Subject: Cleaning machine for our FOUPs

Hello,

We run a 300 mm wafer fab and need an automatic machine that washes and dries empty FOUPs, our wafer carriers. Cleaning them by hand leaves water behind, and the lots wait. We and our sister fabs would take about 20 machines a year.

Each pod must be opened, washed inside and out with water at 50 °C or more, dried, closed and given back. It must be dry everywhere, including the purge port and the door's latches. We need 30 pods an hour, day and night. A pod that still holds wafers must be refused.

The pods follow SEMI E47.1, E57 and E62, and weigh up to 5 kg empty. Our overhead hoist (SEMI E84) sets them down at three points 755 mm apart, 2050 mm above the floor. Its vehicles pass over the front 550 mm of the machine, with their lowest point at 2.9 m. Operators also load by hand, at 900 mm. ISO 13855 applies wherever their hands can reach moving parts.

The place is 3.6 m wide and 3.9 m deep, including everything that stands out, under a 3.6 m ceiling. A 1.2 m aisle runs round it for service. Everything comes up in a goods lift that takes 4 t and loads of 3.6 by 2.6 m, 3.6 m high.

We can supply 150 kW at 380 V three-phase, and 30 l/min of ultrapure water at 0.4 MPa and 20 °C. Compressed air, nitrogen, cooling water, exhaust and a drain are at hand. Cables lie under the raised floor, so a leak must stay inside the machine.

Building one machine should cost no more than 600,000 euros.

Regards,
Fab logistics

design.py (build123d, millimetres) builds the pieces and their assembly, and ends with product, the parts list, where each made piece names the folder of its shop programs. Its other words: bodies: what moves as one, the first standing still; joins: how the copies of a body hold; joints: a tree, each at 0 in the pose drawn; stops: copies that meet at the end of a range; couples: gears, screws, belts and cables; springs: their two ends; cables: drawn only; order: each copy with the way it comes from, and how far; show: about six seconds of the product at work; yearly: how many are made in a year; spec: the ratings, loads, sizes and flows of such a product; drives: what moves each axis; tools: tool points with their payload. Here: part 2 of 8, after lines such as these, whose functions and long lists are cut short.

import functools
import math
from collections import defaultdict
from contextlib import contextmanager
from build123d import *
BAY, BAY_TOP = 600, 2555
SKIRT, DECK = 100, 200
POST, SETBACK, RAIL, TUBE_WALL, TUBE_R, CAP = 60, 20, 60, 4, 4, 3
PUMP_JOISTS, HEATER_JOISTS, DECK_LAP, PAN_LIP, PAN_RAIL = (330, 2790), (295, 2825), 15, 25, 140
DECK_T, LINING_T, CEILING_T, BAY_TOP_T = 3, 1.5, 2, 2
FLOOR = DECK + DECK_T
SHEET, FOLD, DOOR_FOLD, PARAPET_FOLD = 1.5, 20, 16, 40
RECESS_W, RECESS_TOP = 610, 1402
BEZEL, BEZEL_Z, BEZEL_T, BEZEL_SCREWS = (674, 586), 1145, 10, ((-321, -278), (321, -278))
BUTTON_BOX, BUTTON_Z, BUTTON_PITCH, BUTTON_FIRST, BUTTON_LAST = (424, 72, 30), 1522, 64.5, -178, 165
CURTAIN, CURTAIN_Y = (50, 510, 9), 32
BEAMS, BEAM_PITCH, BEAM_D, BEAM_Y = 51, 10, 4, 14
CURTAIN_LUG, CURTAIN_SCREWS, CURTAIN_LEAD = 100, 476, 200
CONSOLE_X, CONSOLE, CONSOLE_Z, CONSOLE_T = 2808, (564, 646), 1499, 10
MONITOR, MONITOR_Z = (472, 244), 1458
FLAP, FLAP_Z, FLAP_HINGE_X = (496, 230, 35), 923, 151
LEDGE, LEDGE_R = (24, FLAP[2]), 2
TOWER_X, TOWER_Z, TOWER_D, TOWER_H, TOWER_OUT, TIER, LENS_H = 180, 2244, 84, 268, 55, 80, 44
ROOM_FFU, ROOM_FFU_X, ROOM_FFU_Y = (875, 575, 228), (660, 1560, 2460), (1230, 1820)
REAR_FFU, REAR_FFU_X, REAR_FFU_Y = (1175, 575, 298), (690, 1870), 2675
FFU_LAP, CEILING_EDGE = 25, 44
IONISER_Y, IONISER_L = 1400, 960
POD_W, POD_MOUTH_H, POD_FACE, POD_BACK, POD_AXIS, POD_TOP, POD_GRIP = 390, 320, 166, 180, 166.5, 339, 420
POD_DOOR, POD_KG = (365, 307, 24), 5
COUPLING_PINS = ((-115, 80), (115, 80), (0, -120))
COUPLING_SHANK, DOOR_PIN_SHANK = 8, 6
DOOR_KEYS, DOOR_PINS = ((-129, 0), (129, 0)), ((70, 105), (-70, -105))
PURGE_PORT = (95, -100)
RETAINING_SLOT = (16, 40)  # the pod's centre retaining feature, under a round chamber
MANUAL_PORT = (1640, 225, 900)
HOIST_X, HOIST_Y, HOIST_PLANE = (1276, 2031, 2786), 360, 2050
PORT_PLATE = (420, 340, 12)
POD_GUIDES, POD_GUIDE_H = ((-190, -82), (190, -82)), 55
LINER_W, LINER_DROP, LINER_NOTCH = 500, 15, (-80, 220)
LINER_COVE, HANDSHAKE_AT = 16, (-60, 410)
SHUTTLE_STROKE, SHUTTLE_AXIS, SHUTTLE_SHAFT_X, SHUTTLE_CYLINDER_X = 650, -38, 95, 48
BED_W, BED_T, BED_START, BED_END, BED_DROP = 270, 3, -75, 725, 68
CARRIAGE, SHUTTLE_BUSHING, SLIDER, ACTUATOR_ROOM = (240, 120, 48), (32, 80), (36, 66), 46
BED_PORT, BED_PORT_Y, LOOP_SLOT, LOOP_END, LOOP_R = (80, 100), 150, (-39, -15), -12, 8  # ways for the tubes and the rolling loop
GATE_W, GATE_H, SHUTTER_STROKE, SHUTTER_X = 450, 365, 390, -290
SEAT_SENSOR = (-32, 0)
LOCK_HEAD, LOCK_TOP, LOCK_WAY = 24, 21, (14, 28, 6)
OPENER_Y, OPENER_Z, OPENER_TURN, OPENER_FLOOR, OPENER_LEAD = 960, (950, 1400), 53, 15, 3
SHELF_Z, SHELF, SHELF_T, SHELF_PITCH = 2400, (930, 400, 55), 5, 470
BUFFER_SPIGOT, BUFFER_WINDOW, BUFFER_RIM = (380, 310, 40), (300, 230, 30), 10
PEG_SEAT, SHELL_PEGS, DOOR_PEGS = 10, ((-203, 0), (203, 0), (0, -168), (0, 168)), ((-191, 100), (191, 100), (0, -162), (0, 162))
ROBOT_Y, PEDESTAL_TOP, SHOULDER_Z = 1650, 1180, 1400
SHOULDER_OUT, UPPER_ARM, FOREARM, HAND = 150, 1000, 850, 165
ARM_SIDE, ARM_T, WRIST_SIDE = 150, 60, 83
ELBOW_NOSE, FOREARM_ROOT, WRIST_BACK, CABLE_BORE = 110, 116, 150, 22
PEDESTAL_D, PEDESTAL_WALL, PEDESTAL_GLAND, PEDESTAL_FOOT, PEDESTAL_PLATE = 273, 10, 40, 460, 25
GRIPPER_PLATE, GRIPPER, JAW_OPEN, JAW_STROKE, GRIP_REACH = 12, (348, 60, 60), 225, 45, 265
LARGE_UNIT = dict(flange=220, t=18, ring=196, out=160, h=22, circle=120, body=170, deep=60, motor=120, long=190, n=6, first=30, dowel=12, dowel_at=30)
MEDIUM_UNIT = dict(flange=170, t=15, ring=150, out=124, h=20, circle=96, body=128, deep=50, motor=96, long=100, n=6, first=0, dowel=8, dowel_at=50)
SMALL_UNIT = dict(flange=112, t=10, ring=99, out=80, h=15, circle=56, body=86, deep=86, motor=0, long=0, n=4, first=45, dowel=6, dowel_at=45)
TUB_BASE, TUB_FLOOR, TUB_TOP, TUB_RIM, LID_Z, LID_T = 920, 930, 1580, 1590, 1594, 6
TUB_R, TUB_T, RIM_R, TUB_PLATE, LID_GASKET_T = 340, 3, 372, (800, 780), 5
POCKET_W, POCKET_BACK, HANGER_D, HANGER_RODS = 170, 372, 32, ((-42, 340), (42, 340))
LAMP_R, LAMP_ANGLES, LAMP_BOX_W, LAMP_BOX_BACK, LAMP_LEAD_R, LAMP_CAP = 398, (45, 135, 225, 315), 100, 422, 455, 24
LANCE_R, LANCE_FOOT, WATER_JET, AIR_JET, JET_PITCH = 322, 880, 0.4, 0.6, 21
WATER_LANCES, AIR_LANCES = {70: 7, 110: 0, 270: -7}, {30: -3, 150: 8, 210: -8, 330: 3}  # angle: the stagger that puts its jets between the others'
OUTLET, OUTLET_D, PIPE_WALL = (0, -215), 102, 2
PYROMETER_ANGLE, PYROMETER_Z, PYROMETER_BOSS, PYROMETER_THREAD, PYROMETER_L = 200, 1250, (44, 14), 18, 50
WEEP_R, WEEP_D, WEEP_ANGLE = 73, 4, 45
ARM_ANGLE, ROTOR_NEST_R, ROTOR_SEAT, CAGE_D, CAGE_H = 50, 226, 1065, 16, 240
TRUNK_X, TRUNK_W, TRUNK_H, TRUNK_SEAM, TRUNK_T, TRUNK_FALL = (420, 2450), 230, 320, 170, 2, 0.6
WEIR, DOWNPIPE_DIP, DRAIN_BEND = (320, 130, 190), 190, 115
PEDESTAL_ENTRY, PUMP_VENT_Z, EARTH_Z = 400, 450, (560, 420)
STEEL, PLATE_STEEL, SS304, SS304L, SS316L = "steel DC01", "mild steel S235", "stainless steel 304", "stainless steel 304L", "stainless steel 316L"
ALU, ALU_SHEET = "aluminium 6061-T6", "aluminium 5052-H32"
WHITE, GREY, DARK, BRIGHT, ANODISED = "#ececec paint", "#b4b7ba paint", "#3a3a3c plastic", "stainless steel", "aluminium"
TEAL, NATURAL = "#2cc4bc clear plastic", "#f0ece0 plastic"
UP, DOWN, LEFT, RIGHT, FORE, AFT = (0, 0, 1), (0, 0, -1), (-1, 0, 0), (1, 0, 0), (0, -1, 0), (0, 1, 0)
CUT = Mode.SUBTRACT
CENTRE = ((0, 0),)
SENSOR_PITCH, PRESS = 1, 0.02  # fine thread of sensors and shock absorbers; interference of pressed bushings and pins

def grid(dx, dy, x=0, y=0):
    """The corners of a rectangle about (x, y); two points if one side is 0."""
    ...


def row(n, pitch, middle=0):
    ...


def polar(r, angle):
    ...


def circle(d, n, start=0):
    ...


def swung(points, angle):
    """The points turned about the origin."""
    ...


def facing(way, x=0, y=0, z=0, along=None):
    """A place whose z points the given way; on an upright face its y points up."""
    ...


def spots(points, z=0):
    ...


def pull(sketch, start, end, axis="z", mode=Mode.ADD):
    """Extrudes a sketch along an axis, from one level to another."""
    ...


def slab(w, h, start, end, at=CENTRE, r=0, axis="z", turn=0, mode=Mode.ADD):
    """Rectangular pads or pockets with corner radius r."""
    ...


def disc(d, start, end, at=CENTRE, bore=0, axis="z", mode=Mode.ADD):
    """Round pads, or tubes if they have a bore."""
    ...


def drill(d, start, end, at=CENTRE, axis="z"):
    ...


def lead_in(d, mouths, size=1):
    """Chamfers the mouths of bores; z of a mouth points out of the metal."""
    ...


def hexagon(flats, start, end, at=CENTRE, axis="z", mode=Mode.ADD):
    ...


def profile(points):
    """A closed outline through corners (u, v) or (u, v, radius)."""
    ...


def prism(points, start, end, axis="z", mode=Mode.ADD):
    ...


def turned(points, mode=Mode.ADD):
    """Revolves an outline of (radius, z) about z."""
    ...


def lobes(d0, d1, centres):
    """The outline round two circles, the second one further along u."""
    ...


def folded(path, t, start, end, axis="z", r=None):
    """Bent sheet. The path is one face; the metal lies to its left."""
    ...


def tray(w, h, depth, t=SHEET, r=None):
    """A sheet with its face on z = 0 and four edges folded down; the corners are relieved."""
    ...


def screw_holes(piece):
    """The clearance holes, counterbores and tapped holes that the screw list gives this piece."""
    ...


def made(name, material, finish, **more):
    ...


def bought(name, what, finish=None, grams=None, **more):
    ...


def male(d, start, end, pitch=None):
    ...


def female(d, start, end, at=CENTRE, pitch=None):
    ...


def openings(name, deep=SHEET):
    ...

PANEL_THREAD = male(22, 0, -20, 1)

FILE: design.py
def liner(width, high, front, back, cove=0):
    """Floor and walls of a port, about the pod's place; the floor is slotted for the carriage."""
    half, floor = width / 2 + SHEET, -LINER_DROP - SHEET
    side = [*dict.fromkeys([(half - cove, floor), (half, floor + cove)]), (half, high)]
    folded([(-u, v) for u, v in side[::-1]] + side, SHEET, front, back, "y")
    slab(BED_W + 6, 2 * back, floor, -LINER_DROP, [(0, back + BED_START - 10)], r=5, mode=CUT)


@made("Hoist liner", SS304, WHITE)
def make_hoist_liner():
    """The left wall carries the handshake head; the right one has a square V notch."""
    high = BAY_TOP - BAY_TOP_T - HOIST_PLANE
    mouth = row(2, 2 * (high - LINER_NOTCH[1]), LINER_NOTCH[0])
    with BuildPart() as sheet:
        liner(LINER_W, high, SETBACK + 1 - HOIST_Y, BAY + POST - HOIST_Y, LINER_COVE)
        slab(POST + 2, 2 * RAIL, -LINER_W, LINER_W, [(y + POST / 2 - HOIST_Y, high) for y in (0, BAY)], axis="x", mode=CUT)
        prism([(*LINER_NOTCH, 10), *((y, high) for y in mouth)], 0, LINER_W, "x", CUT)
        screw_holes("Hoist liner")
    return sheet.part


@made("Recess liner", SS304, WHITE)
def make_recess_liner():
    with BuildPart() as sheet:
        liner(RECESS_W, RECESS_TOP - MANUAL_PORT[2], SHEET - MANUAL_PORT[1], BAY - MANUAL_PORT[1])
        screw_holes("Recess liner")
    return sheet.part


@made("Recess roof", SS304, WHITE)
def make_recess_roof():
    with BuildPart() as sheet:
        slab(RECESS_W + 4 * SHEET, BAY - SHEET, 0, SHEET)
    return sheet.part


RECESS_H = RECESS_TOP - MANUAL_PORT[2] + LINER_DROP
RECESS_Z = RECESS_TOP - RECESS_H / 2


@made("Recess bezel", ALU, WHITE)
def make_recess_bezel():
    with BuildPart() as bezel:
        slab(*BEZEL, 0, BEZEL_T, r=6)
        slab(RECESS_W, RECESS_H, 0, BEZEL_T, [(0, RECESS_Z - BEZEL_Z)], r=4, mode=CUT)
        screw_holes("Recess bezel")
    return bezel.part


@made("Button box", STEEL, WHITE)
def make_button_box():
    with BuildPart() as box:
        tray(*BUTTON_BOX)
        screw_holes("Button box")
    return box.part


def button(d, high):
    """A 22 mm panel device: head, collar, threaded neck and contact block."""
    turned([(0, -45), (9.5, -45), (9.5, -20), (11, -20), (11, 0), (14, 0), (14, high / 3), (d / 2, high / 3), (d / 2, high, high / 3), (0, high)])


@bought("Red button", "lit push button 22 mm, 24 V", "#e01414 plastic", 40, threads=PANEL_THREAD)
@bought("Black button", "push button 22 mm, 24 V", DARK, 40, threads=PANEL_THREAD)
def make_push_button():
    with BuildPart() as head:
        button(33, 15)
    return head.part


@bought("Stop button", "latching mushroom stop button 22 mm, two contacts, 24 V", DARK, 60, threads=PANEL_THREAD)
def make_stop_button():
    with BuildPart() as head:
        button(40, 27)
    return head.part


WAFER_BAR, WAFER_BEAMS, WAFER_PITCH, WAFER_STACK = (24, 280, 9), 26, 10, (100, 164.5)  # the stack's chord that the beams cross, and its middle
BEAM_RISE, WAFER_BAR_SCREWS = 40, 200


@bought("Wafer sensor", "bar of a through-beam laser array (emitter and receiver), 26 beams at a pitch of 10, 24 V", WHITE, 160)
def make_wafer_sensor():
    """The receiver stands higher than the emitter: each beam climbs more than a slot's pitch across the stack, so that a wafer in any slot cuts one."""
    w, long, t = WAFER_BAR
    with BuildPart() as bar:
        slab(w, long, 0, t, r=2)
        drill(2, t - 1, t, [(0, y) for y in row(WAFER_BEAMS, WAFER_PITCH)])
        screw_holes("Wafer sensor")
    return bar.part


@bought("Handshake head", "SEMI E84 optical head, 8 bit, 24 V, clip-in neck 22", DARK, 70)
def make_handshake_head():
    """Its window looks up at the hoist."""
    with BuildPart() as head:
        slab(50, 50, 0, 20, r=3)
        slab(36, 9, 24, 25, [(0, 13)], r=2, axis="y", mode=CUT)
        drill(2, 19.5, 20, [(x, y) for x in row(8, 4.5) for y in row(2, 8)])
        turned([(0, 0), (11, 0), (11, -SHEET), (11.7, -SHEET), (10.5, -8), (5, -8), (4, -20), (0, -20)])
    return head.part


@bought("Panel nut", "panel nut M22x1", "black plastic", 4, threads=female(22, 0, 6, pitch=1))
def make_panel_nut():
    with BuildPart() as nut:
        hexagon(27, 0, 6)
        drill(22, 0, 6)
    return nut.part


@bought("Earth socket", "wrist strap socket 4 mm, M10", "#6a6c6e plastic", 15, threads=male(10, 0, -14))
def make_earth_socket():
    with BuildPart() as socket:
        turned([(0, -14), (5, -14), (5, 0), (10, 0), (9, 5), (2, 5), (2, -10), (0, -10)])
    return socket.part


@made("Console plate", ALU, WHITE)
def make_console_plate():
    with BuildPart() as plate:
        slab(*CONSOLE, -CONSOLE_T, 0, r=6)
        openings("Console plate", CONSOLE_T)
        screw_holes("Console plate")
    return plate.part


@bought("Monitor", "panel touch monitor 21 inch, 24 V 30 W, with clamp brackets", "#363638 plastic", 4500)
def make_monitor():
    with BuildPart() as monitor:
        slab(*MONITOR, 0, 2, r=3)
        slab(MONITOR[0] - 16, MONITOR[1] - 16, -48, 0, r=3)
    return monitor.part


@made("Keyboard flap", STEEL, WHITE)
def make_keyboard_flap():
    with BuildPart() as flap:
        tray(*FLAP, 2)
        screw_holes("Keyboard flap")
    return flap.part


@made("Flap ledge", ALU, WHITE)
def make_flap_ledge():
    with BuildPart() as ledge:
        slab(*LEDGE, -FLAP[0] / 2, FLAP[0] / 2, [(0, LEDGE[1] / 2)], r=LEDGE_R, axis="x")
        screw_holes("Flap ledge")
    return ledge.part


@made("Flap stop", PLATE_STEEL, "#505254 paint")
def make_flap_stop():
    """Its heel meets the ledge when the flap lies level; the origin is on the hinge pin."""
    with BuildPart() as stop:
        prism([(6, -4), (42, -4), (42, 2), (14, 16, 4), (-4, 16), (-4, 6), (6, 6, 4)], -10, 10, "x")
    return stop.part


FLAP_HINGE = "friction torque hinge 50 x 48, 3 Nm"


@bought("Flap hinge fixed leaf", FLAP_HINGE, DARK, 40)
def make_flap_hinge_fixed_leaf():
    with BuildPart() as leaf:
        slab(50, 24, -4, -1, [(0, -12)])
        disc(7.8, -25, 25, axis="x")
        slab(24, 12, -5, 5, mode=CUT)
        disc(4, -12, 12, axis="x")
        screw_holes("Flap hinge fixed leaf")
    return leaf.part


@bought("Flap hinge moving leaf", FLAP_HINGE, DARK, 40)
def make_flap_hinge_moving_leaf():
    with BuildPart() as leaf:
        slab(50, 19, -4, -1, [(0, 14.5)])
        slab(23.8, 6, -4, -1, [(0, 3)])
        disc(7.8, -11.9, 11.9, axis="x")
        drill(4.05, -12, 12, axis="x")
        screw_holes("Flap hinge moving leaf")
    return leaf.part


@bought("Flap handle", "bow handle 104 centres, M4", WHITE, 50)
def make_flap_handle():
    with BuildPart() as handle:
        prism([(-57, 0), (-47, 0), (-47, 16, 4), (47, 16, 4), (47, 0), (57, 0), (57, 24, 10), (-57, 24, 10)], -5, 5, "y")
        screw_holes("Flap handle")
    return handle.part


@bought("Keyboard", "sealed keyboard with touch pad, USB 5 V, adhesive back", DARK, 700)
def make_keyboard():
    with BuildPart() as keyboard:
        slab(400, 140, 0, 14, r=6)
        slab(16, 16, 14, 16, [(x, y) for x in row(14, 19, -50) for y in row(5, 19)])
        slab(80, 70, 13, 14, [(145, 0)], r=4, mode=CUT)
    return keyboard.part


TOWER = "wall signal tower, three tiers, 24 V 6 W"
LENS_Z = row(3, TIER, TOWER_H / 2 + 4 - LENS_H / 2)


@bought("Tower body", TOWER, "chrome", 700)
def make_tower_body():
    with BuildPart() as body:
        turned([(0, 0), (TOWER_D / 2, 0, 10), (TOWER_D / 2, TOWER_H, 4), (0, TOWER_H)])
        slab(36, 20, 10, TOWER_H - 6, [(0, TOWER_OUT - 10)])
        for z in LENS_Z:
            disc(TOWER_D + 1, z, z + LENS_H, bore=TOWER_D - 8, mode=CUT)
        screw_holes("Tower body")
    return body.part


@bought("Yellow lens", TOWER, "#dcc020 plastic", 50)
@bought("Amber lens", TOWER, "#e4a81c plastic", 50)
@bought("Red lens", TOWER, "#e01414 plastic", 50)
def make_tower_lens(tier):
    with BuildPart() as lens:
        disc(TOWER_D + 1, LENS_Z[tier], LENS_Z[tier] + LENS_H, bore=TOWER_D - 8)
    return lens.part


@bought("Cabinet fan", "fan 140 x 38, 24 V 12 W", "black plastic", 450)
def make_cabinet_fan():
    with BuildPart() as fan:
        slab(146, 146, 0, 38, r=8)
        drill(138, 0, 38)
        disc(56, 4, 38)
        for strut in (0, 90):
            slab(142, 6, 34, 38, turn=strut)
        with Locations(*[Rot(0, 0, blade) * Pos(46, 0, 18) * Rot(35, 0, 0) for blade in range(0, 360, 72)]):
            Box(42, 30, 1.5)
        screw_holes("Cabinet fan")
    return fan.part


def fan_filter(size, intakes, d):
    """The filter's face is underneath; each intake has a ring guard."""
    w, long, high = size
    slab(w, long, 0, high, r=3)
    slab(w - 2 * FFU_LAP, long - 2 * FFU_LAP, 0, 5, mode=CUT)
    drill(d, high - 60, high, intakes)
    for ring in range(40, d - 10, 30):
        disc(ring + 8, high - 3, high, intakes, bore=ring)
    for spoke in (45, 135):
        slab(d + 2, 6, high - 6, high - 2, intakes, turn=spoke)


@bought("Room fan filter", "ULPA fan filter unit 875 x 575, 230 V 150 W", WHITE, 21000)
def make_room_fan_filter():
    with BuildPart() as unit:
        fan_filter(ROOM_FFU, CENTRE, 280)
    return unit.part


@bought("Rear fan filter", "ULPA fan filter unit 1175 x 575, two fans, 230 V 260 W", WHITE, 32000)
def make_rear_fan_filter():
    with BuildPart() as unit:
        fan_filter(REAR_FFU, grid(500, 0), 250)
    return unit.part


@bought("Ioniser bar", "ioniser bar 960, 230 V 10 W", NATURAL, 900)
def make_ioniser_bar():
    with BuildPart() as bar:
        slab(30, IONISER_L, 0, 4, r=3)
        slab(30, IONISER_L - 100, 4, 55, r=3)
        disc(12, 55, 63, [(0, y) for y in row(9, 95)])
        screw_holes("Ioniser bar")
    return bar.part


@bought("Light curtain", "flat type 4 safety light curtain bar 510, resolution 14, 8 ms, 24 V", WHITE, 350)
def make_light_curtain():
    """Its lugs reach back past the mullion, where a hand finds their screws."""
    w, long, t = CURTAIN
    with BuildPart() as bar:
        slab(w, long, 0, t, r=2)
        slab(CURTAIN_LUG + 16, 16, 0, t - 2, grid(0, CURTAIN_SCREWS, CURTAIN_LUG / 2), r=4)
        drill(BEAM_D, t - 1, t, [(BEAM_Y - CURTAIN_Y, y) for y in row(BEAMS, BEAM_PITCH)])
        screw_holes("Light curtain")
    return bar.part


# ================================================================ pod: the work that the machine washes
POD = "300 mm wafer pod (FOUP)"
POD_SOLE, POD_FLOOR, POD_ROOF, POD_WALL, POD_SIDE, POD_COLLAR, HANDLE_WINDOW = 3, 20, 318, 4, 178, 130, -32
POD_SKIRT, POD_CARD = 8, (130, 236, 4)
POD_SPINE, POD_STUD, FLOOR_STUD = (30, 3), 16, [(0, -140)]


def pod_studs(mode):
    """The conductive frame passes through the shell's floor, back and roof."""
    disc(POD_STUD, POD_FLOOR, POD_FLOOR + POD_WALL, FLOOR_STUD, mode=mode)
    disc(POD_STUD, -POD_BACK, POD_WALL - POD_BACK, [(0, POD_AXIS)], axis="y", mode=mode)
    disc(POD_STUD, POD_ROOF - POD_WALL, POD_ROOF, mode=mode)


@bought("Pod shell", POD, "#a2452a plastic", 2200, prop=True)
def make_pod_shell():
    def plan(inset):
        side, back = POD_SIDE - inset, inset - POD_BACK
        return [(side, POD_COLLAR + inset), (-side, POD_COLLAR + inset), (-side, -70, 80), (inset - 125, back, 45), (125 - inset, back, 45), (side, -70, 80)]

    with BuildPart() as shell:
        prism(plan(0), POD_SKIRT, POD_ROOF)
        fillet([edge for edge in shell.edges().filter_by(Plane.XY) if edge.center().Y < POD_COLLAR - 1], 10)
        prism(plan(12), POD_SKIRT, POD_FLOOR, mode=CUT)
        slab(POD_W, POD_W, POD_SKIRT, POD_FLOOR, [(0, POD_W / 2 - 55)], mode=CUT)
        slab(POD_W, POD_MOUTH_H, POD_COLLAR, POD_FACE, [(0, POD_AXIS)], r=30, axis="y")
        prism(plan(POD_WALL), POD_FLOOR + POD_WALL, POD_ROOF - POD_WALL, mode=CUT)
        slab(POD_DOOR[0] + 0.2, POD_DOOR[1] + 0.2, POD_COLLAR + POD_WALL, POD_FACE, [(0, POD_AXIS)], r=20, axis="y", mode=CUT)
        disc(14, POD_FLOOR + POD_WALL, POD_ROOF - 30, [PURGE_PORT])  # the snorkel
        drill(6, POD_FLOOR, POD_ROOF - 30, [PURGE_PORT])
        pod_studs(CUT)
    return shell.part


@bought("Pod door", POD, "#5a2a1c plastic", 1200, prop=True)
def make_pod_door():
    keys, pins = ([(x, z + POD_AXIS) for x, z in points] for points in (DOOR_KEYS, DOOR_PINS))
    with BuildPart() as door:
        slab(*POD_DOOR[:2], POD_FACE - POD_DOOR[2], POD_FACE, [(0, POD_AXIS)], r=20, axis="y")
        slab(5.3, 14, POD_FACE - 3, POD_FACE, keys, axis="y", mode=CUT)
        drill(16, POD_FACE - 12, POD_FACE - 3, keys, "y")
        drill(9.4, POD_FACE - 13, POD_FACE, pins, "y")
    return door.part


@bought("Pod base", POD, "#4a4a4a plastic", 1080, prop=True)
def make_pod_base():
    """The conductive frame: coupling plate, side handles, card holder and hoist flange, linked by a spine inside the shell."""
    (w, t), toe = POD_SPINE, FLOOR_STUD[0][1] + POD_STUD
    back, floor, roof = POD_WALL - POD_BACK, POD_FLOOR + POD_WALL, POD_ROOF - POD_WALL
    with BuildPart() as base:
        prism([(160, 125, 10), (-160, 125, 10), (-160, -60, 40), (-105, -155, 30), (105, -155, 30), (160, -60, 40)], POD_SOLE, POD_FLOOR)
        for x, y in COUPLING_PINS:  # radial 90 degree grooves
            groove = Plane((x, y, 0), x_dir=(-y, x, 0), z_dir=(x, y, 0))
            extrude(groove * profile([(-12.5, 2), (12.5, 2), (0, 14.5)]), amount=29, both=True, mode=CUT)
        slab(*RETAINING_SLOT, POD_SOLE, 6, r=4, mode=CUT)
        drill(RETAINING_SLOT[1] + 4, 6, POD_FLOOR)
        drill(6, POD_SOLE, POD_FLOOR, [PURGE_PORT])
        slab(60, 120, 12, POD_FLOOR, grid(POD_GRIP - 60, 0, y=10))
        for faces in ((-POD_GRIP / 2, -POD_SIDE), (POD_SIDE, POD_GRIP / 2)):
            prism([(-50, POD_FLOOR), (70, POD_FLOOR), (70, 215, 15), (-50, 160, 15)], *faces, "x")
            prism([(HANDLE_WINDOW, 55, 6), (50, 55, 6), (50, 160, 6), (HANDLE_WINDOW, 125, 6)], *faces, "x", CUT)
        slab(*POD_CARD[:2], -POD_BACK - POD_CARD[2], -POD_BACK, [(0, 176)], r=8, axis="y")
        prism([(toe, floor), (back, floor), (back, roof), (POD_STUD, roof), (POD_STUD, roof - t), (back + t, roof - t), (back + t, floor + t), (toe, floor + t)], -w / 2, w / 2, "x")
        pod_studs(Mode.ADD)
        slab(100, 100, POD_ROOF, POD_TOP - 6, r=10)
        slab(142, 142, POD_TOP - 6, POD_TOP, r=12)
        drill(35, POD_TOP - 10, POD_TOP)
    return base.part


# ================================================================ load lanes and openers
SHUTTLE_SHAFTS = grid(2 * SHUTTLE_SHAFT_X, 0, y=SHUTTLE_AXIS)
BED_L, BED_MIDDLE = BED_END - BED_START, (BED_START + BED_END) / 2
BED_FLOOR, END_CAP = BED_T - BED_DROP, 12


@made("Shuttle bed", SS304, BRIGHT)
def make_shuttle_bed():
    with BuildPart() as bed:
        tray(BED_W, BED_L + 2 * BED_T, 50, BED_T)
        slab(*BED_PORT, -BED_T, 0, [(0, BED_PORT_Y - BED_MIDDLE)], r=12, mode=CUT)
        screw_holes("Shuttle bed")
    return bed.part


@bought("Shuttle shaft", "hardened stainless linear shaft 20 h6 x 800, ends tapped M8", "chrome", 1950)
def make_shuttle_shaft():
    with BuildPart() as shaft:
        disc(20, 0, BED_L)
        screw_holes("Shuttle shaft")
    return shaft.part


@bought("Shuttle bushing", "long linear ball bushing 20 x 32 x 80, sealed", BRIGHT, 180)
def make_shuttle_bushing():
    with BuildPart() as bushing:
        disc(SHUTTLE_BUSHING[0], -SHUTTLE_BUSHING[1] / 2, SHUTTLE_BUSHING[1] / 2, bore=20.04)
    return bushing.part


RODLESS = "magnet-coupled rodless air cylinder, bore 20, stroke 650, with reed switches"


@bought("Shuttle cylinder", RODLESS, BRIGHT, 750)
def make_shuttle_cylinder():
    """The front cap has its port at the side; on the rear one a throttle elbow turns the tube along the floor of the bed."""
    with BuildPart() as cylinder:
        disc(22, BED_START, BED_END, axis="y")
        for end in (BED_START, BED_END - END_CAP):
            disc(28, end, end + END_CAP, axis="y")
        disc(8, BED_FLOOR + 0.3 - SHUTTLE_AXIS, -12, [(0, BED_END - END_CAP + 4.5)])
        screw_holes("Shuttle cylinder")
    return cylinder.part


@bought("Shuttle slider", RODLESS, ANODISED, 300)
def make_shuttle_slider():
    with BuildPart() as slider:
        disc(SLIDER[0] - 0.06, -SLIDER[1] / 2, SLIDER[1] / 2, bore=22.1, axis="y")
        screw_holes("Shuttle slider")
    return slider.part


@made("Shuttle carriage", ALU, ANODISED)
def make_shuttle_carriage():
    """The cylinder's slider lies against a shoulder; the slot takes the rolling loop of the pod lock's tubes."""
    (w, long, high), top, seat = CARRIAGE, -PORT_PLATE[2], SHUTTLE_BUSHING[0] - PRESS
    cylinder = [(SHUTTLE_CYLINDER_X, SHUTTLE_AXIS)]
    with BuildPart() as carriage:
        slab(w, long, top - high, top, r=3)
        drill(seat, -long / 2, long / 2, SHUTTLE_SHAFTS, "y")
        drill(SLIDER[0] - 6, -long / 2, long / 2, cylinder, "y")
        drill(SLIDER[0], -SLIDER[1] / 2, long / 2, cylinder, "y")
        for d, centres in ((seat, SHUTTLE_SHAFTS), (SLIDER[0], cylinder)):
            lead_in(d, [facing(AFT, x, long / 2, z) for x, z in centres])
        drill(ACTUATOR_ROOM, top - high, top)
        slab(LOOP_SLOT[1] - LOOP_SLOT[0], long, top - high, top, [(sum(LOOP_SLOT) / 2, long / 2 + LOOP_END)], r=LOOP_R, mode=CUT)
        screw_holes("Shuttle carriage")
    return carriage.part


@bought("Shock absorber", "shock absorber M12 with stop collar", BRIGHT, 35, threads=male(12, 0, -25, SENSOR_PITCH))
def make_shock_absorber():
    with BuildPart() as absorber:
        disc(12, -25, 0)
        hexagon(14, 0, -BED_START - CARRIAGE[1] / 2)
    return absorber.part


@made("Port plate", ALU, "#eeeeee paint", threads=female(8, -PORT_PLATE[2], 0, [SEAT_SENSOR], SENSOR_PITCH))
def make_port_plate():
    w, long, t = PORT_PLATE
    with BuildPart() as plate:
        slab(w, long, -t, 0, [(0, -10)], r=45)
        drill(8, -t, 0, [SEAT_SENSOR])
        drill(COUPLING_SHANK, -t, 0, COUPLING_PINS)
        lead_in(COUPLING_SHANK, spots(COUPLING_PINS), 0.5)
        slab(*LOCK_WAY[:2], -t, 0, r=LOCK_WAY[2], mode=CUT)
        screw_holes("Port plate")
    return plate.part


def pin_shank(d, head):
    """The outline of a pressed shank, from its lead-in to the rim of the head."""
    return [(d / 2 - 0.4, -10), ((d + PRESS) / 2, -9), ((d + PRESS) / 2, 0), (head / 2, 0)]


COUPLING_HEAD, DOOR_PIN_HEAD = [(0, 13), (1.5, 13, 3), (6, 8.5)], [(0, 11), (4.5, 11, 3)]


@made("Coupling pin", "stainless steel 316", BRIGHT)
def make_coupling_pin():
    """SEMI E57 kinematic pin: 12 across, 13 high, bearing at 45 degrees."""
    with BuildPart() as pin:
        turned([(0, -10), *pin_shank(COUPLING_SHANK, 2 * COUPLING_HEAD[-1][0]), *COUPLING_HEAD[::-1]])
    return pin.part


@bought("Seat sensor", "capacitive sensor M8, 24 V", BRIGHT, 4, threads=male(8, -1, -14, SENSOR_PITCH))
def make_seat_sensor():
    with BuildPart() as sensor:
        disc(8, -14, 0)
        hexagon(10, -1, 0)
    return sensor.part


VANE, LATCH_VANE = "vane rotary air actuator size 20, 90 degrees, 0.8 Nm", "vane rotary air actuator size 30, 90 degrees, 2 Nm"
# Diameter and length of the case, diameter of the shaft, spread of the screws, and Nm at 0.5 MPa; a pod's latch may ask 1.7 (SEMI E62)
VANES = {"Key actuator": (42, 36, 6, 32, 0.8), "Latch actuator": (50, 48, 8, 40, 2)}


@bought("Key actuator", VANE, ANODISED, 130)
@bought("Latch actuator", LATCH_VANE, ANODISED, 220)
def make_vane_actuator(name):
    d, long, shaft, *_ = VANES[name]
    with BuildPart() as case:
        disc(d, -long, 0)
        drill(shaft + 0.1, -30, 0)
        screw_holes(name)
    return case.part


KEY_LEVELS, KEY_DIAMETERS, KEY_HEAD_W = (0.5, 9.5, 12, 18.3, 22.3), (12, 5, 13), 4
KEY_PIN_D, KEY_PIN_Z = 2, 4.5


@bought("Key actuator shaft", VANE, BRIGHT, 8)
@bought("Latch actuator shaft", LATCH_VANE, BRIGHT, 15)
def make_vane_shaft(name):
    d = VANES[name][2]
    with BuildPart() as shaft:
        disc(d - 0.03, -30, 2 * KEY_PIN_Z)
        drill(KEY_PIN_D, -d, d, [(0, KEY_PIN_Z)], "x")
    return shaft.part


def t_key(actuator, across, top, pin):
    """A cross pin takes its torque and its pull."""
    (foot, floor, neck, head, _), (bore, hub, stem, span) = KEY_LEVELS, (d / 2 for d in (VANES[actuator][2], *KEY_DIAMETERS[:2], across))
    turned([(bore, foot + 0.5), (bore + 0.3, foot), (hub, foot), (hub, neck), (stem, neck), (stem, head), (span, head), (span, top), (0, top), (0, floor), (bore, floor)])
    slab(span, 2 * span + 1, head, top, grid(span + KEY_HEAD_W, 0), mode=CUT)
    drill(KEY_PIN_D, -hub, hub, [(0, KEY_PIN_Z)], pin)


@made("Latch key", "stainless steel 316", BRIGHT)
def make_latch_key():
    """SEMI E62 T key: stem 5, head 13 x 4."""
    with BuildPart() as key:
        t_key("Latch actuator", KEY_DIAMETERS[2], KEY_LEVELS[4], "x")
    return key.part


@made("Lock key", "stainless steel 316", BRIGHT)
def make_lock_key():
    """Holds a pod down by its retaining slot. The head stands 6 above the seated sole and has 6 or more of play, so that it enters wherever the coupling's grooves let the pod come down."""
    with BuildPart() as key:
        t_key("Key actuator", LOCK_HEAD, LOCK_TOP, "y")
    return key.part


@bought("Key pin", "stainless coiled spring pin ISO 8750 2 x 12", BRIGHT, 0.2)
def make_key_pin():
    with BuildPart() as pin:
        disc(KEY_PIN_D, -KEY_DIAMETERS[0] / 2, KEY_DIAMETERS[0] / 2)
        chamfer(pin.edges().filter_by(GeomType.CIRCLE), 0.2)
    return pin.part


SLIDE = "guided rodless air cylinder, bore 16, stroke 390, with check valves and reed switches"
SHUTTER_LOW, SHUTTER_EDGE, SHUTTER_ENDS = -14, 35, (-110, 490)


@bought("Shutter cylinder", SLIDE, ANODISED, 1300)
def make_shutter_cylinder():
    with BuildPart() as barrel:
        slab(40, 30, *SHUTTER_ENDS, [(0, 15)], r=2)
        for z in (SHUTTER_LOW - 12, SHUTTER_LOW + 80 + SHUTTER_STROKE):
            slab(16, 22, z, z + 12, [(24, 17)])
        prism([(20, 13), (20, 21), (12, 25), (12, 9)], SHUTTER_LOW, SHUTTER_LOW + 80 + SHUTTER_STROKE, mode=CUT)
        screw_holes("Shutter cylinder")
    return barrel.part


@bought("Shutter slider", SLIDE, ANODISED, 150)
def make_shutter_slider():
    with BuildPart() as slider:
        prism([(SHUTTER_EDGE, 4), (SHUTTER_EDGE, 30), (20.1, 30), (20.1, 20.9), (12.1, 24.9), (12.1, 9.1), (20.1, 13.1), (20.1, 4)], SHUTTER_LOW, SHUTTER_LOW + 80)
        screw_holes("Shutter slider")
    return slider.part


@made("Shutter", ALU_SHEET, "#77797b paint")
def make_shutter():
    left, right = SHUTTER_X + SHUTTER_EDGE, GATE_W / 2 + 12
    with BuildPart() as shutter:
        folded([(left, 28), (left, 2), (right, 2), (right, 28)], 2, SHUTTER_LOW, GATE_H + 12)
        screw_holes("Shutter")
    return shutter.part


CUPS = [(-x, y) for x, y in DOOR_PINS]
DOOR_SENSOR = (0, -120)


@made("Opener table", ALU, ANODISED, threads=female(8, -OPENER_FLOOR, -7, CUPS) + female(8, -OPENER_FLOOR, -2, [DOOR_SENSOR], SENSOR_PITCH))
def make_opener_table():
    with BuildPart() as table:
        slab(POD_W + 36, POD_MOUTH_H + 30, -OPENER_FLOOR, 5, r=40)
        slab(POD_W + 2, POD_MOUTH_H + 2, 0, 5, r=31, mode=CUT)
        chamfer(table.faces().sort_by(Axis.Z)[-1].inner_wires()[0].edges(), OPENER_LEAD)
        drill(14, -OPENER_FLOOR, 0, DOOR_KEYS)
        drill(DOOR_PIN_SHANK, -OPENER_FLOOR, 0, DOOR_PINS)
        lead_in(DOOR_PIN_SHANK, spots(DOOR_PINS), 0.5)
        drill(44, -7, 0, CUPS)
        drill(16, -2, 0, [DOOR_SENSOR])
        drill(8, -OPENER_FLOOR, 0, [*CUPS, DOOR_SENSOR])
        screw_holes("Opener table")
    return table.part


@made("Opener seat", SS304, WHITE)
def make_opener_seat():
    with BuildPart() as seat:
        slab(140, 140, 0, 10, r=10)
        screw_holes("Opener seat")
    return seat.part


@made("Door pin", "stainless steel 316", BRIGHT)
def make_door_pin():
    """SEMI E62 registration pin: 9 across, 11 proud."""
    with BuildPart() as pin:
        turned([(0, -10), *pin_shank(DOOR_PIN_SHANK, 2 * DOOR_PIN_HEAD[-1][0]), *DOOR_PIN_HEAD[::-1]])
    return pin.part


@bought("Suction cup", "silicone suction cup 40 with M8 stem", "#d8dde0 rubber", 18, threads=male(8, -7, -22))
def make_suction_cup():
    with BuildPart() as cup:
        turned([(1.5, -22), (4, -22), (4, -7), (10, -7), (20, -1), (20, 0), (18, 0), (8, -4), (1.5, -4)])
    return cup.part


@made("Buffer shelf", SS304, BRIGHT)
def make_buffer_shelf():
    w, long, r = BUFFER_SPIGOT
    with BuildPart() as shelf:
        tray(*SHELF, SHELF_T)
        slab(w + 1, long + 1, -SHELF_T, 0, grid(SHELF_PITCH, 0), r=r, mode=CUT)
        screw_holes("Buffer shelf")
    return shelf.part


@made("Buffer nest", "PP ESD", DARK)
def make_buffer_nest():
    """Takes a shell mouth down, and lifts out of the shelf to be washed; clean air falls through its window."""
    top = PEG_SEAT + BUFFER_RIM
    with BuildPart() as nest:
        slab(POD_W + 36, POD_MOUTH_H + 36, 0, top, r=45)
        slab(POD_W + 2, POD_MOUTH_H + 2, PEG_SEAT, top, r=31, mode=CUT)
        chamfer(nest.faces().sort_by(Axis.Z)[-1].inner_wires()[0].edges(), OPENER_LEAD)
        slab(*BUFFER_SPIGOT[:2], -SHELF_T, 0, r=BUFFER_SPIGOT[2])
        slab(*BUFFER_WINDOW[:2], -SHELF_T, top, r=BUFFER_WINDOW[2], mode=CUT)
    return nest.part


PEG_VENT, PEG_STEM = 2, [(2.3, -7), (3, -6.3), (3, -1.5), (2.3, -1.5), (2.3, 0), (18, 0)]
PEG_HEAD = [(2, PEG_SEAT + 16), (7, PEG_SEAT + 4), (7, PEG_SEAT), (18, PEG_SEAT)]


@made("Nest peg", "PVDF", NATURAL, threads=male(6, -1.5, -7))
def make_nest_peg():
    """A pod's rim or door lies on the shoulder; the cone leads it in, and the bore vents a blind hole under it."""
    with BuildPart() as peg:
        turned([(PEG_VENT / 2, PEG_STEM[0][1]), *PEG_STEM, *PEG_HEAD[::-1], (PEG_VENT / 2, PEG_HEAD[0][1])])
    return peg.part


POD_GUIDE_HEAD = [(7, POD_GUIDE_H), (15, 28), (15, PEG_SEAT), (PEG_STEM[-1][0], PEG_SEAT - 3)]


@made("Pod guide", "PVDF", NATURAL, threads=male(6, -1.5, -7))
def make_pod_guide():
    """Its cone leads a pod's flank until the coupling pins find their grooves."""
    with BuildPart() as guide:
        turned([(0, PEG_STEM[0][1]), *PEG_STEM, *POD_GUIDE_HEAD[::-1], (0, POD_GUIDE_H)])
    return guide.part


# ================================================================ robot
LARGE_DRIVE = "hollow-shaft servo actuator 2 kW 400 V with cycloidal reducer 1:160, main bearing, brake and encoder"
MEDIUM_DRIVE = "hollow-shaft servo actuator 1 kW 400 V with cycloidal reducer 1:150, main bearing, brake and encoder"
SMALL_DRIVE = "hollow-shaft servo actuator 400 W 48 V with strain wave reducer 1:100, cross roller bearing, brake and encoder"
UNITS = {"Large": LARGE_UNIT, "Medium": MEDIUM_UNIT, "Small": SMALL_UNIT}


def proud(unit):
    """From the seat of a gear unit to the face of its output."""
    return unit["t"] + unit["h"]


def dowels(unit):
    """Two hardened dowels stand in each output, between its screws: they locate the link, and take the torque of a hard stop."""
    return circle(unit["circle"], 2, unit["dowel_at"])


@bought("Large drive case", LARGE_DRIVE, "black paint", 19000)
@bought("Medium drive case", MEDIUM_DRIVE, "black paint", 8500)
@bought("Small drive case", SMALL_DRIVE, "black paint", 2200)
def make_drive_case(size):
    unit = UNITS[size]
    with BuildPart() as case:
        disc(unit["flange"], 0, unit["t"])
        disc(unit["body"] - 0.05, -unit["deep"], 0)
        if unit["motor"]:
            slab(unit["motor"], unit["motor"], -unit["deep"] - unit["long"], -unit["deep"], r=14)
        drill(unit["out"] - 19.9, -20, unit["t"])
        drill(CABLE_BORE, -unit["deep"] - unit["long"], 0)
        screw_holes(f"{size} drive case")
    return case.part


@bought("Large drive output", LARGE_DRIVE, BRIGHT, 5000)
@bought("Medium drive output", MEDIUM_DRIVE, BRIGHT, 2500)
@bought("Small drive output", SMALL_DRIVE, BRIGHT, 600)
def make_drive_output(size):
    unit = UNITS[size]
    with BuildPart() as output:
        disc(unit["out"], unit["t"] + 0.1, proud(unit))
        disc(unit["out"] - 20, -20, unit["t"] + 0.1)
        drill(CABLE_BORE, -20, proud(unit))
        disc(unit["dowel"] - PRESS, proud(unit), proud(unit) + 1.5 * unit["dowel"], dowels(unit))
        chamfer(output.edges().group_by(Axis.Z)[-1], 1)
        screw_holes(f"{size} drive output")
    return output.part


PEDESTAL_BASE = DECK + 2 * PEDESTAL_PLATE
WAIST_SOCKET = PEDESTAL_TOP - LARGE_UNIT["deep"] - LARGE_UNIT["long"]


@made("Pedestal foot", PLATE_STEEL, WHITE)
def make_pedestal_foot():
    with BuildPart() as foot:
        slab(PEDESTAL_FOOT, PEDESTAL_FOOT, 0, PEDESTAL_PLATE, r=40)
        drill(200, 0, PEDESTAL_PLATE)
        screw_holes("Pedestal foot")
    return foot.part


@made("Pedestal column", PLATE_STEEL, WHITE)
def make_pedestal_column():
    with BuildPart() as column:
        disc(PEDESTAL_D, 0, PEDESTAL_TOP - PEDESTAL_PLATE - PEDESTAL_BASE, bore=PEDESTAL_D - 2 * PEDESTAL_WALL)
        drill(PEDESTAL_GLAND, -PEDESTAL_D / 2, 0, [(0, PEDESTAL_ENTRY - PEDESTAL_BASE)], "y")
    return column.part


@made("Pedestal head", PLATE_STEEL, WHITE)
def make_pedestal_head():
    with BuildPart() as head:
        disc(PEDESTAL_D + 13, 0, PEDESTAL_PLATE, bore=LARGE_UNIT["body"])
        screw_holes("Pedestal head")
    return head.part


TURRET_T = 25
SHOULDER_UP = SHOULDER_Z - PEDESTAL_TOP - proud(LARGE_UNIT)
CHEEK_FACE = ARM_SIDE - proud(LARGE_UNIT)


@made("Turret base", PLATE_STEEL, WHITE)
def make_turret_base():
    with BuildPart() as base:
        prism([(-110, -110, 80), (110, -110, 80), (SHOULDER_OUT + 100, 40, 30), (SHOULDER_OUT + 100, CHEEK_FACE + 10, 10), (-110, CHEEK_FACE + 10, 40)], 0, TURRET_T)
        drill(CABLE_BORE, 0, TURRET_T)
        screw_holes("Turret base")
    return base.part

@made("Turret cheek", PLATE_STEEL, WHITE)
def make_turret_cheek():
    foot = TURRET_T - SHOULDER_UP
    with BuildPart() as cheek:
        prism([(-SHOULDER_OUT - 60, foot), (90, foot), (135, 120, 110), (-85, 120, 110)], -TURRET_T, 0, "y")
        drill(LARGE_UNIT["body"], -TURRET_T, 0, axis="y")
        screw_holes("Turret cheek")
    return cheek.part


@made("Turret gusset", PLATE_STEEL, WHITE)
def make_turret_gusset():
    with BuildPart() as gusset:
        prism([(0, 0), (0, 65), (-30, 65), (-140, 15), (-140, 0)], -TURRET_T / 2, TURRET_T / 2, "x")
    return gusset.part


ARM_POCKET, ARM_WEB, ARM_EDGE = (740, 100), 10, 8


@made("Upper arm", ALU, WHITE)
def make_upper_arm():
    with BuildPart() as arm:
        pull(lobes(200, 150, UPPER_ARM), 0, ARM_T, "y")
        fillet(arm.faces().sort_by(Axis.Y)[-1].edges(), ARM_EDGE)
        slab(*ARM_POCKET, ARM_WEB, ARM_T, [(UPPER_ARM / 2, 0)], r=30, axis="y", mode=CUT)
        drill(CABLE_BORE, 0, ARM_T, [(0, 0), (UPPER_ARM, 0)], "y")
        screw_holes("Upper arm")
    return arm.part


@made("Arm cover", ALU_SHEET, WHITE)
def make_arm_cover():
    with BuildPart() as cover:
        slab(ARM_POCKET[0] + 50, ARM_POCKET[1] + 20, 0, 2, r=25)
        screw_holes("Arm cover")
    return cover.part


ELBOW_SEAT = ARM_SIDE - proud(MEDIUM_UNIT)
ELBOW_FLOOR = ELBOW_SEAT - MEDIUM_UNIT["deep"] - MEDIUM_UNIT["long"] - 5


@made("Elbow housing", ALU, WHITE)
def make_elbow_housing():
    with BuildPart() as housing:
        prism([(ELBOW_NOSE, -73, 12), (ELBOW_NOSE, 73, 12), (-88, 73, 50), (-88, -73, 50)], -FOREARM_ROOT / 2, ELBOW_SEAT, "y")
        drill(MEDIUM_UNIT["body"], ELBOW_FLOOR, ELBOW_SEAT, axis="y")
        drill(FOREARM_BORE, 0, ELBOW_NOSE, axis="x")
        drill(CABLE_BORE, -FOREARM_ROOT / 2, 0, axis="y")
        screw_holes("Elbow housing")
    return housing.part


FOREARM_END = FOREARM - WRIST_BACK - proud(SMALL_UNIT)
FOREARM_D, FOREARM_WALL, FOREARM_FLANGE, FOREARM_ENTRY = 100, 6, 16, 200
FOREARM_BORE, FOREARM_NOSE = 60, SMALL_UNIT["flange"] + 4


@made("Forearm root", ALU, WHITE)
def make_forearm_root():
    with BuildPart() as flange:
        slab(FOREARM_ROOT, FOREARM_ROOT, 0, FOREARM_FLANGE, r=11)
        drill(FOREARM_BORE, 0, FOREARM_FLANGE)
        screw_holes("Forearm root")
    return flange.part


@made("Forearm tube", ALU, WHITE)
def make_forearm_tube():
    with BuildPart() as tube:
        disc(FOREARM_D, 0, FOREARM_END - ELBOW_NOSE - 2 * FOREARM_FLANGE, bore=FOREARM_D - 2 * FOREARM_WALL)
        drill(CABLE_BORE, -FOREARM_D / 2, 0, [(0, FOREARM_ENTRY - ELBOW_NOSE - FOREARM_FLANGE)], "x")
    return tube.part


@bought("Arm grommet", "EPDM cable bush 22 x 14", "black rubber", 5, material="rubber EPDM")
def make_arm_grommet():
    neck = CABLE_BORE / 2
    with BuildPart() as grommet:
        turned([(8, 3), (neck + 4, 3), (neck + 4, 0), (neck, 0), (neck, -8), (neck + 1, -8), (neck - 0.5, -12), (9, -12)])
    return grommet.part


@made("Forearm nose", ALU, WHITE)
def make_forearm_nose():
    with BuildPart() as flange:
        disc(FOREARM_NOSE, 0, FOREARM_FLANGE, bore=SMALL_UNIT["body"])
        lead_in(SMALL_UNIT["body"], [Pos(0, 0, FOREARM_FLANGE)], 0.5)
        screw_holes("Forearm nose")
    return flange.part


WRIST_T, WRIST_HALF, HAND_BORE, HAND_FLOOR = 18, 45, 78, 30
WRIST_OUTER, WRIST_TIP = WRIST_SIDE + WRIST_T, WRIST_BACK + WRIST_HALF
WRIST_PLAN = [(0, -WRIST_HALF), (WRIST_T, -WRIST_HALF), (WRIST_T, WRIST_SIDE, 15), (WRIST_TIP, WRIST_SIDE), (WRIST_TIP, WRIST_OUTER), (0, WRIST_OUTER, 20)]
WRIST_FLANK = [(-1, -WRIST_HALF), (WRIST_TIP, -WRIST_HALF, WRIST_HALF - 1), (WRIST_TIP, WRIST_HALF, WRIST_HALF - 1), (-1, WRIST_HALF)]


@made("Wrist bracket", ALU, WHITE)
def make_wrist_bracket():
    with BuildPart() as bracket:
        prism(WRIST_PLAN, -WRIST_HALF, WRIST_HALF)
        prism(WRIST_FLANK, -WRIST_HALF, WRIST_OUTER, "y", Mode.INTERSECT)
        drill(CABLE_BORE, 0, WRIST_T, axis="x")
        screw_holes("Wrist bracket")
    return bracket.part


@made("Hand housing", ALU, WHITE)
def make_hand_housing():
    half, nose = WRIST_SIDE - proud(SMALL_UNIT), HAND - proud(SMALL_UNIT)
    with BuildPart() as housing:
        prism([(nose, -half), (nose, half), (-half, half, half - 1), (-half, -half, half - 1)], -half, half, "y")
        drill(SMALL_UNIT["body"], 8 - half, half, axis="y")
        drill(SMALL_UNIT["body"], nose - SMALL_UNIT["deep"] - 4, nose, axis="x")
        drill(HAND_BORE, HAND_FLOOR, nose, axis="x")  # lead and tube pass from one drive to the other
        drill(CABLE_BORE, -half, 0, axis="y")
        screw_holes("Hand housing")
    return housing.part


@made("Gripper plate", ALU, ANODISED)
def make_gripper_plate():
    with BuildPart() as plate:
        slab(164, 76, 0, GRIPPER_PLATE, r=10)
        drill(10, 0, GRIPPER_PLATE)  # for the gripper's twin tube
        screw_holes("Gripper plate")
    return plate.part


AIR_GRIPPER = "wide parallel air gripper actuator, bore 25, stroke 90, rack synchronised, with check valve"
JAW_T, PAD_T, FINGER_T = 12, 6, 12
PAD_TONGUE, PAD_TONGUES = (10, 20, 8, 4), grid(0, 120, -HANDLE_WINDOW - 5)
JAW_FACE, JAW_RELEASE = POD_GRIP / 2 + PAD_T, POD_GRIP / 2 - JAW_OPEN


def jaw_rods(side):
    return [(side * 15, GRIPPER[2] / 2 + 14), (-side * 15, GRIPPER[2] / 2 - 14)]


@bought("Gripper body", AIR_GRIPPER, ANODISED, 2300)
def make_gripper_body():
    with BuildPart() as body:
        slab(GRIPPER[0], GRIPPER[1], 0, GRIPPER[2], r=3)
        for side in (-1, 1):
            drill(14.1, *sorted((side * 80, side * GRIPPER[0] / 2)), jaw_rods(side), "x")
        screw_holes("Gripper body")
    return body.part


@bought("Left jaw", AIR_GRIPPER, BRIGHT, 350)
@bought("Right jaw", AIR_GRIPPER, BRIGHT, 350)
def make_jaw(side):
    with BuildPart() as jaw:
        slab(JAW_T, GRIPPER[1], 0, GRIPPER[2], [(side * (JAW_FACE - JAW_T / 2), 0)])
        disc(14, *sorted((side * (81 + JAW_RELEASE + JAW_STROKE), side * (JAW_FACE - JAW_T))), jaw_rods(side), axis="x")
        screw_holes("Left jaw" if side < 0 else "Right jaw")
    return jaw.part


@made("Gripper finger", ALU, ANODISED)
def make_gripper_finger():
    tip = GRIP_REACH - GRIPPER_PLATE + 40
    with BuildPart() as finger:
        prism([(-30, 0, 4), (30, 0, 4), (30, 60, 10), (10, 80, 10), (10, tip, 5), (-10, tip, 5), (-10, 80, 10), (-30, 60, 10)], 0, FINGER_T)
        screw_holes("Gripper finger")
    return finger.part


@made("Finger pad", "PEEK", "#c8b08a plastic")
def make_finger_pad():
    """A tongue enters the window of the pod's handle, so that the shell hangs safe without air. With one at each end, the pad fits either finger."""
    with BuildPart() as pad:
        prism([(-10, -40, 4), (20, -73, 4), (35, -73, 4), (35, 73, 4), (20, 73, 4), (-10, 40, 4)], 0, PAD_T)
        slab(*PAD_TONGUE[:2], -PAD_TONGUE[2], 0, PAD_TONGUES, r=PAD_TONGUE[3])
        screw_holes("Finger pad")
    return pad.part


# ================================================================ washers
TUB_H, TUB_OUT = TUB_TOP - TUB_FLOOR, TUB_R + TUB_T
LANCE_ANGLES, LIMITER = WATER_LANCES | AIR_LANCES, polar(LANCE_R, LAMP_ANGLES[3])
PYROMETER = Rot(0, 0, PYROMETER_ANGLE) * facing(RIGHT, TUB_R - 1 + PYROMETER_BOSS[1], 0, PYROMETER_Z)
PYROMETER_LEAD, WEEP = polar(385, 212), (-WEEP_R, 0)
LAMPS, LAMP_LEADS = ([polar(r, angle) for angle in LAMP_ANGLES] for r in (LAMP_R, LAMP_LEAD_R))
ARM_ANGLES = (ARM_ANGLE, 180 - ARM_ANGLE, 180 + ARM_ANGLE, -ARM_ANGLE)
HOUSING_D, HOUSING_FLANGE_R, BEARING, UPPER_BEARING_Z = 120, 92, (60, 95, 18), 925


def rim_outline(start, end):
    """The plan of rim, gasket and lid: a circle with an ear over the side pocket."""
    disc(2 * RIM_R, start, end)
    slab(POCKET_W + 46, 120, start, end, [(0, POCKET_BACK + 18 - 60)], r=15)


def tub_mouth(start, end):
    drill(2 * TUB_R, start, end)
    slab(POCKET_W, 120, start, end, [(0, POCKET_BACK - 60)], r=TUB_T, mode=CUT)


TUB_FLOOR_T = TUB_FLOOR - TUB_BASE
TUB_GROOVES = [[(r, TUB_FLOOR_T - deep) for r, deep in groove] for groove in (((82, 0), (82, 2.3), (86, 2.3), (86, 0)), ((100, 0), (-OUTLET[1], 4), (LANCE_R - 16, 0)))]


@made("Tub floor", SS316L, BRIGHT, threads=female(12, 0, TUB_FLOOR_T, [LIMITER]) + female(8, 0, TUB_FLOOR_T, [WEEP], SENSOR_PITCH))
def make_tub_floor():
    """It falls from wall and spindle to a gutter through the outlet; the inner groove is for the housing's O-ring."""
    t = TUB_FLOOR_T
    with BuildPart() as floor:
        slab(*TUB_PLATE, 0, t, r=15)
        drill(HOUSING_D + 0.6, 0, t)
        for groove in TUB_GROOVES:
            turned(groove, CUT)
        drill(OUTLET_D - 2 * PIPE_WALL, 0, t, [OUTLET])
        drill(16.2, 0, t, [polar(LANCE_R, angle) for angle in LANCE_ANGLES])
        drill(12, 0, t, [LIMITER])
        drill(8, 0, t, [WEEP])
        drill(20, 0, t, [*LAMP_LEADS, PYROMETER_LEAD])
        screw_holes("Tub floor")
    return floor.part


SHELL_GAP, LAMP_WINDOW, LAMP_DRAIN = 13, (7, 60), (2, 8)  # half angles; margin of a window and height of a drain


@made("Tub shell", SS316L, BRIGHT)
def make_tub_shell():
    def sector(middle, half):
        return [(0, 0), polar(2 * TUB_R, middle - half), polar(2 * TUB_R, middle + half)]

    with BuildPart() as shell:
        disc(2 * TUB_OUT, 0, TUB_H, bore=2 * TUB_R)
        prism(sector(90, SHELL_GAP), 0, TUB_H, mode=CUT)
        for angle in LAMP_ANGLES:
            prism(sector(angle, LAMP_WINDOW[0]), LAMP_WINDOW[1], TUB_H - LAMP_WINDOW[1], mode=CUT)
            prism(sector(angle, LAMP_DRAIN[0]), 0, LAMP_DRAIN[1], mode=CUT)  # drains the lamp box
        with Locations(Pos(0, 0, -TUB_FLOOR) * PYROMETER):
            Cylinder(PYROMETER_BOSS[0] / 2 + 0.3, 4 * PYROMETER_BOSS[1], mode=CUT)
    return shell.part


def wall_box(width, back, t):
    """A channel that stands against the outside of the tub, toward +y."""
    toe = math.sqrt(TUB_OUT**2 - (width / 2) ** 2)
    folded([(-width / 2, toe), (-width / 2, back), (width / 2, back), (width / 2, toe)], t, 0, TUB_H)


@made("Tub pocket", SS316L, BRIGHT)
def make_tub_pocket():
    with BuildPart() as pocket:
        wall_box(POCKET_W, POCKET_BACK, TUB_T)
    return pocket.part


@made("Lamp box", SS316L, BRIGHT)
def make_lamp_box():
    with BuildPart() as box:
        wall_box(LAMP_BOX_W, LAMP_BOX_BACK, TUB_T)
    return box.part


@made("Tub rim", SS316L, BRIGHT, threads=female(30, 0, TUB_RIM - TUB_TOP, LAMPS, 1.5))
def make_tub_rim():
    """The wall lamps hang in its ears, outside the lid, and are drawn out upward."""
    t = TUB_RIM - TUB_TOP
    with BuildPart() as rim:
        rim_outline(0, t)
        for angle in LAMP_ANGLES:
            slab(90, LAMP_BOX_W + 20, 0, t, [polar(LAMP_BOX_BACK - 35, angle)], r=8, turn=angle)
        tub_mouth(0, t)
        drill(30, 0, t, LAMPS)
    return rim.part


@made("Lid gasket", "silicone", "#d8dde0 rubber")
def make_lid_gasket():
    """Closed-cell sponge, drawn free: the lid squeezes it by a fifth, with about 1.4 kN, before its piston bottoms."""
    with BuildPart() as gasket:
        rim_outline(0, LID_GASKET_T)
        tub_mouth(0, LID_GASKET_T)
    return gasket.part


TRUNK_TOP = FLOOR + PAN_LIP + TRUNK_H
DOWNPIPE_L = TUB_BASE - TRUNK_TOP + DOWNPIPE_DIP


@made("Downpipe", SS316L, BRIGHT)
def make_downpipe():
    with BuildPart() as pipe:
        disc(OUTLET_D, -DOWNPIPE_L, 0, bore=OUTLET_D - 2 * PIPE_WALL)
    return pipe.part


LANCE_D, LANCE_BORE, LANCE_L = 16, 8, TUB_TOP - 5 - LANCE_FOOT
LANCE_END, LANCE_JETS = [(5.85, 0), (6.35, 0.5), (6.35, 25), (LANCE_D / 2, 25)], [ROTOR_SEAT + 8 - LANCE_FOOT + JET_PITCH * k for k in range(17)]
# V slits across the bore throw flat fans: height and rise of two onto the door's wafer side, and one through the rack onto its key side
DOOR_FANS, SLIT_W = ((1555, -24), (1540, -12), (1393, 14)), (0.3, 0.8)
LANCES = {"Spray lance": (WATER_JET, 0.4), "Air lance": (AIR_JET, 0.7)}  # jet, and the slits' bite into the bore: fans of 52 and 70 degrees
SLIT = [(0, -SLIT_W[0] / 2), (0, SLIT_W[0] / 2), (-LANCE_D / 2, SLIT_W[1] / 2), (-LANCE_D / 2, -SLIT_W[1] / 2)]


def lance_slits(bite):
    return [[(u - LANCE_BORE / 2 + bite, v + z - LANCE_FOOT) for u, v in swung(SLIT, -rise)] for z, rise in DOOR_FANS]


@made("Spray lance", SS316L, BRIGHT)
@made("Air lance", SS316L, BRIGHT)
def make_lance(name):
    """A deep-drilled rod with a 1/2 inch tube end. Toward -x, a row of fine jets sweeps the turning shell, and three fans sweep the door."""
    jet, bite = LANCES[name]
    with BuildPart() as lance:
        turned([(0, 0), *LANCE_END, (LANCE_D / 2, LANCE_L), (0, LANCE_L)])
        drill(LANCE_BORE, 0, LANCE_L - 10)
        drill(jet, -LANCE_D / 2, 0, [(0, z) for z in LANCE_JETS], "x")
        for slit in lance_slits(bite):
            prism(slit, -LANCE_D / 2, LANCE_D / 2, "y", CUT)
    return lance.part


@bought("Wall lamp", "infrared lamp in sealed quartz jacket, M30 gland, 230 V 1000 W", "#f0c8a0 plastic", 380, threads=male(30, 0, 14, 1.5))
def make_wall_lamp():
    with BuildPart() as lamp:
        turned([(0, -LAMP_CAP), (10, -LAMP_CAP), (10, 0), (15, 0), (15, 14), (12.5, 14), (12.5, TUB_H - 40, 10), (0, TUB_H - 40)])
        hexagon(36, -12, 0)
    return lamp.part
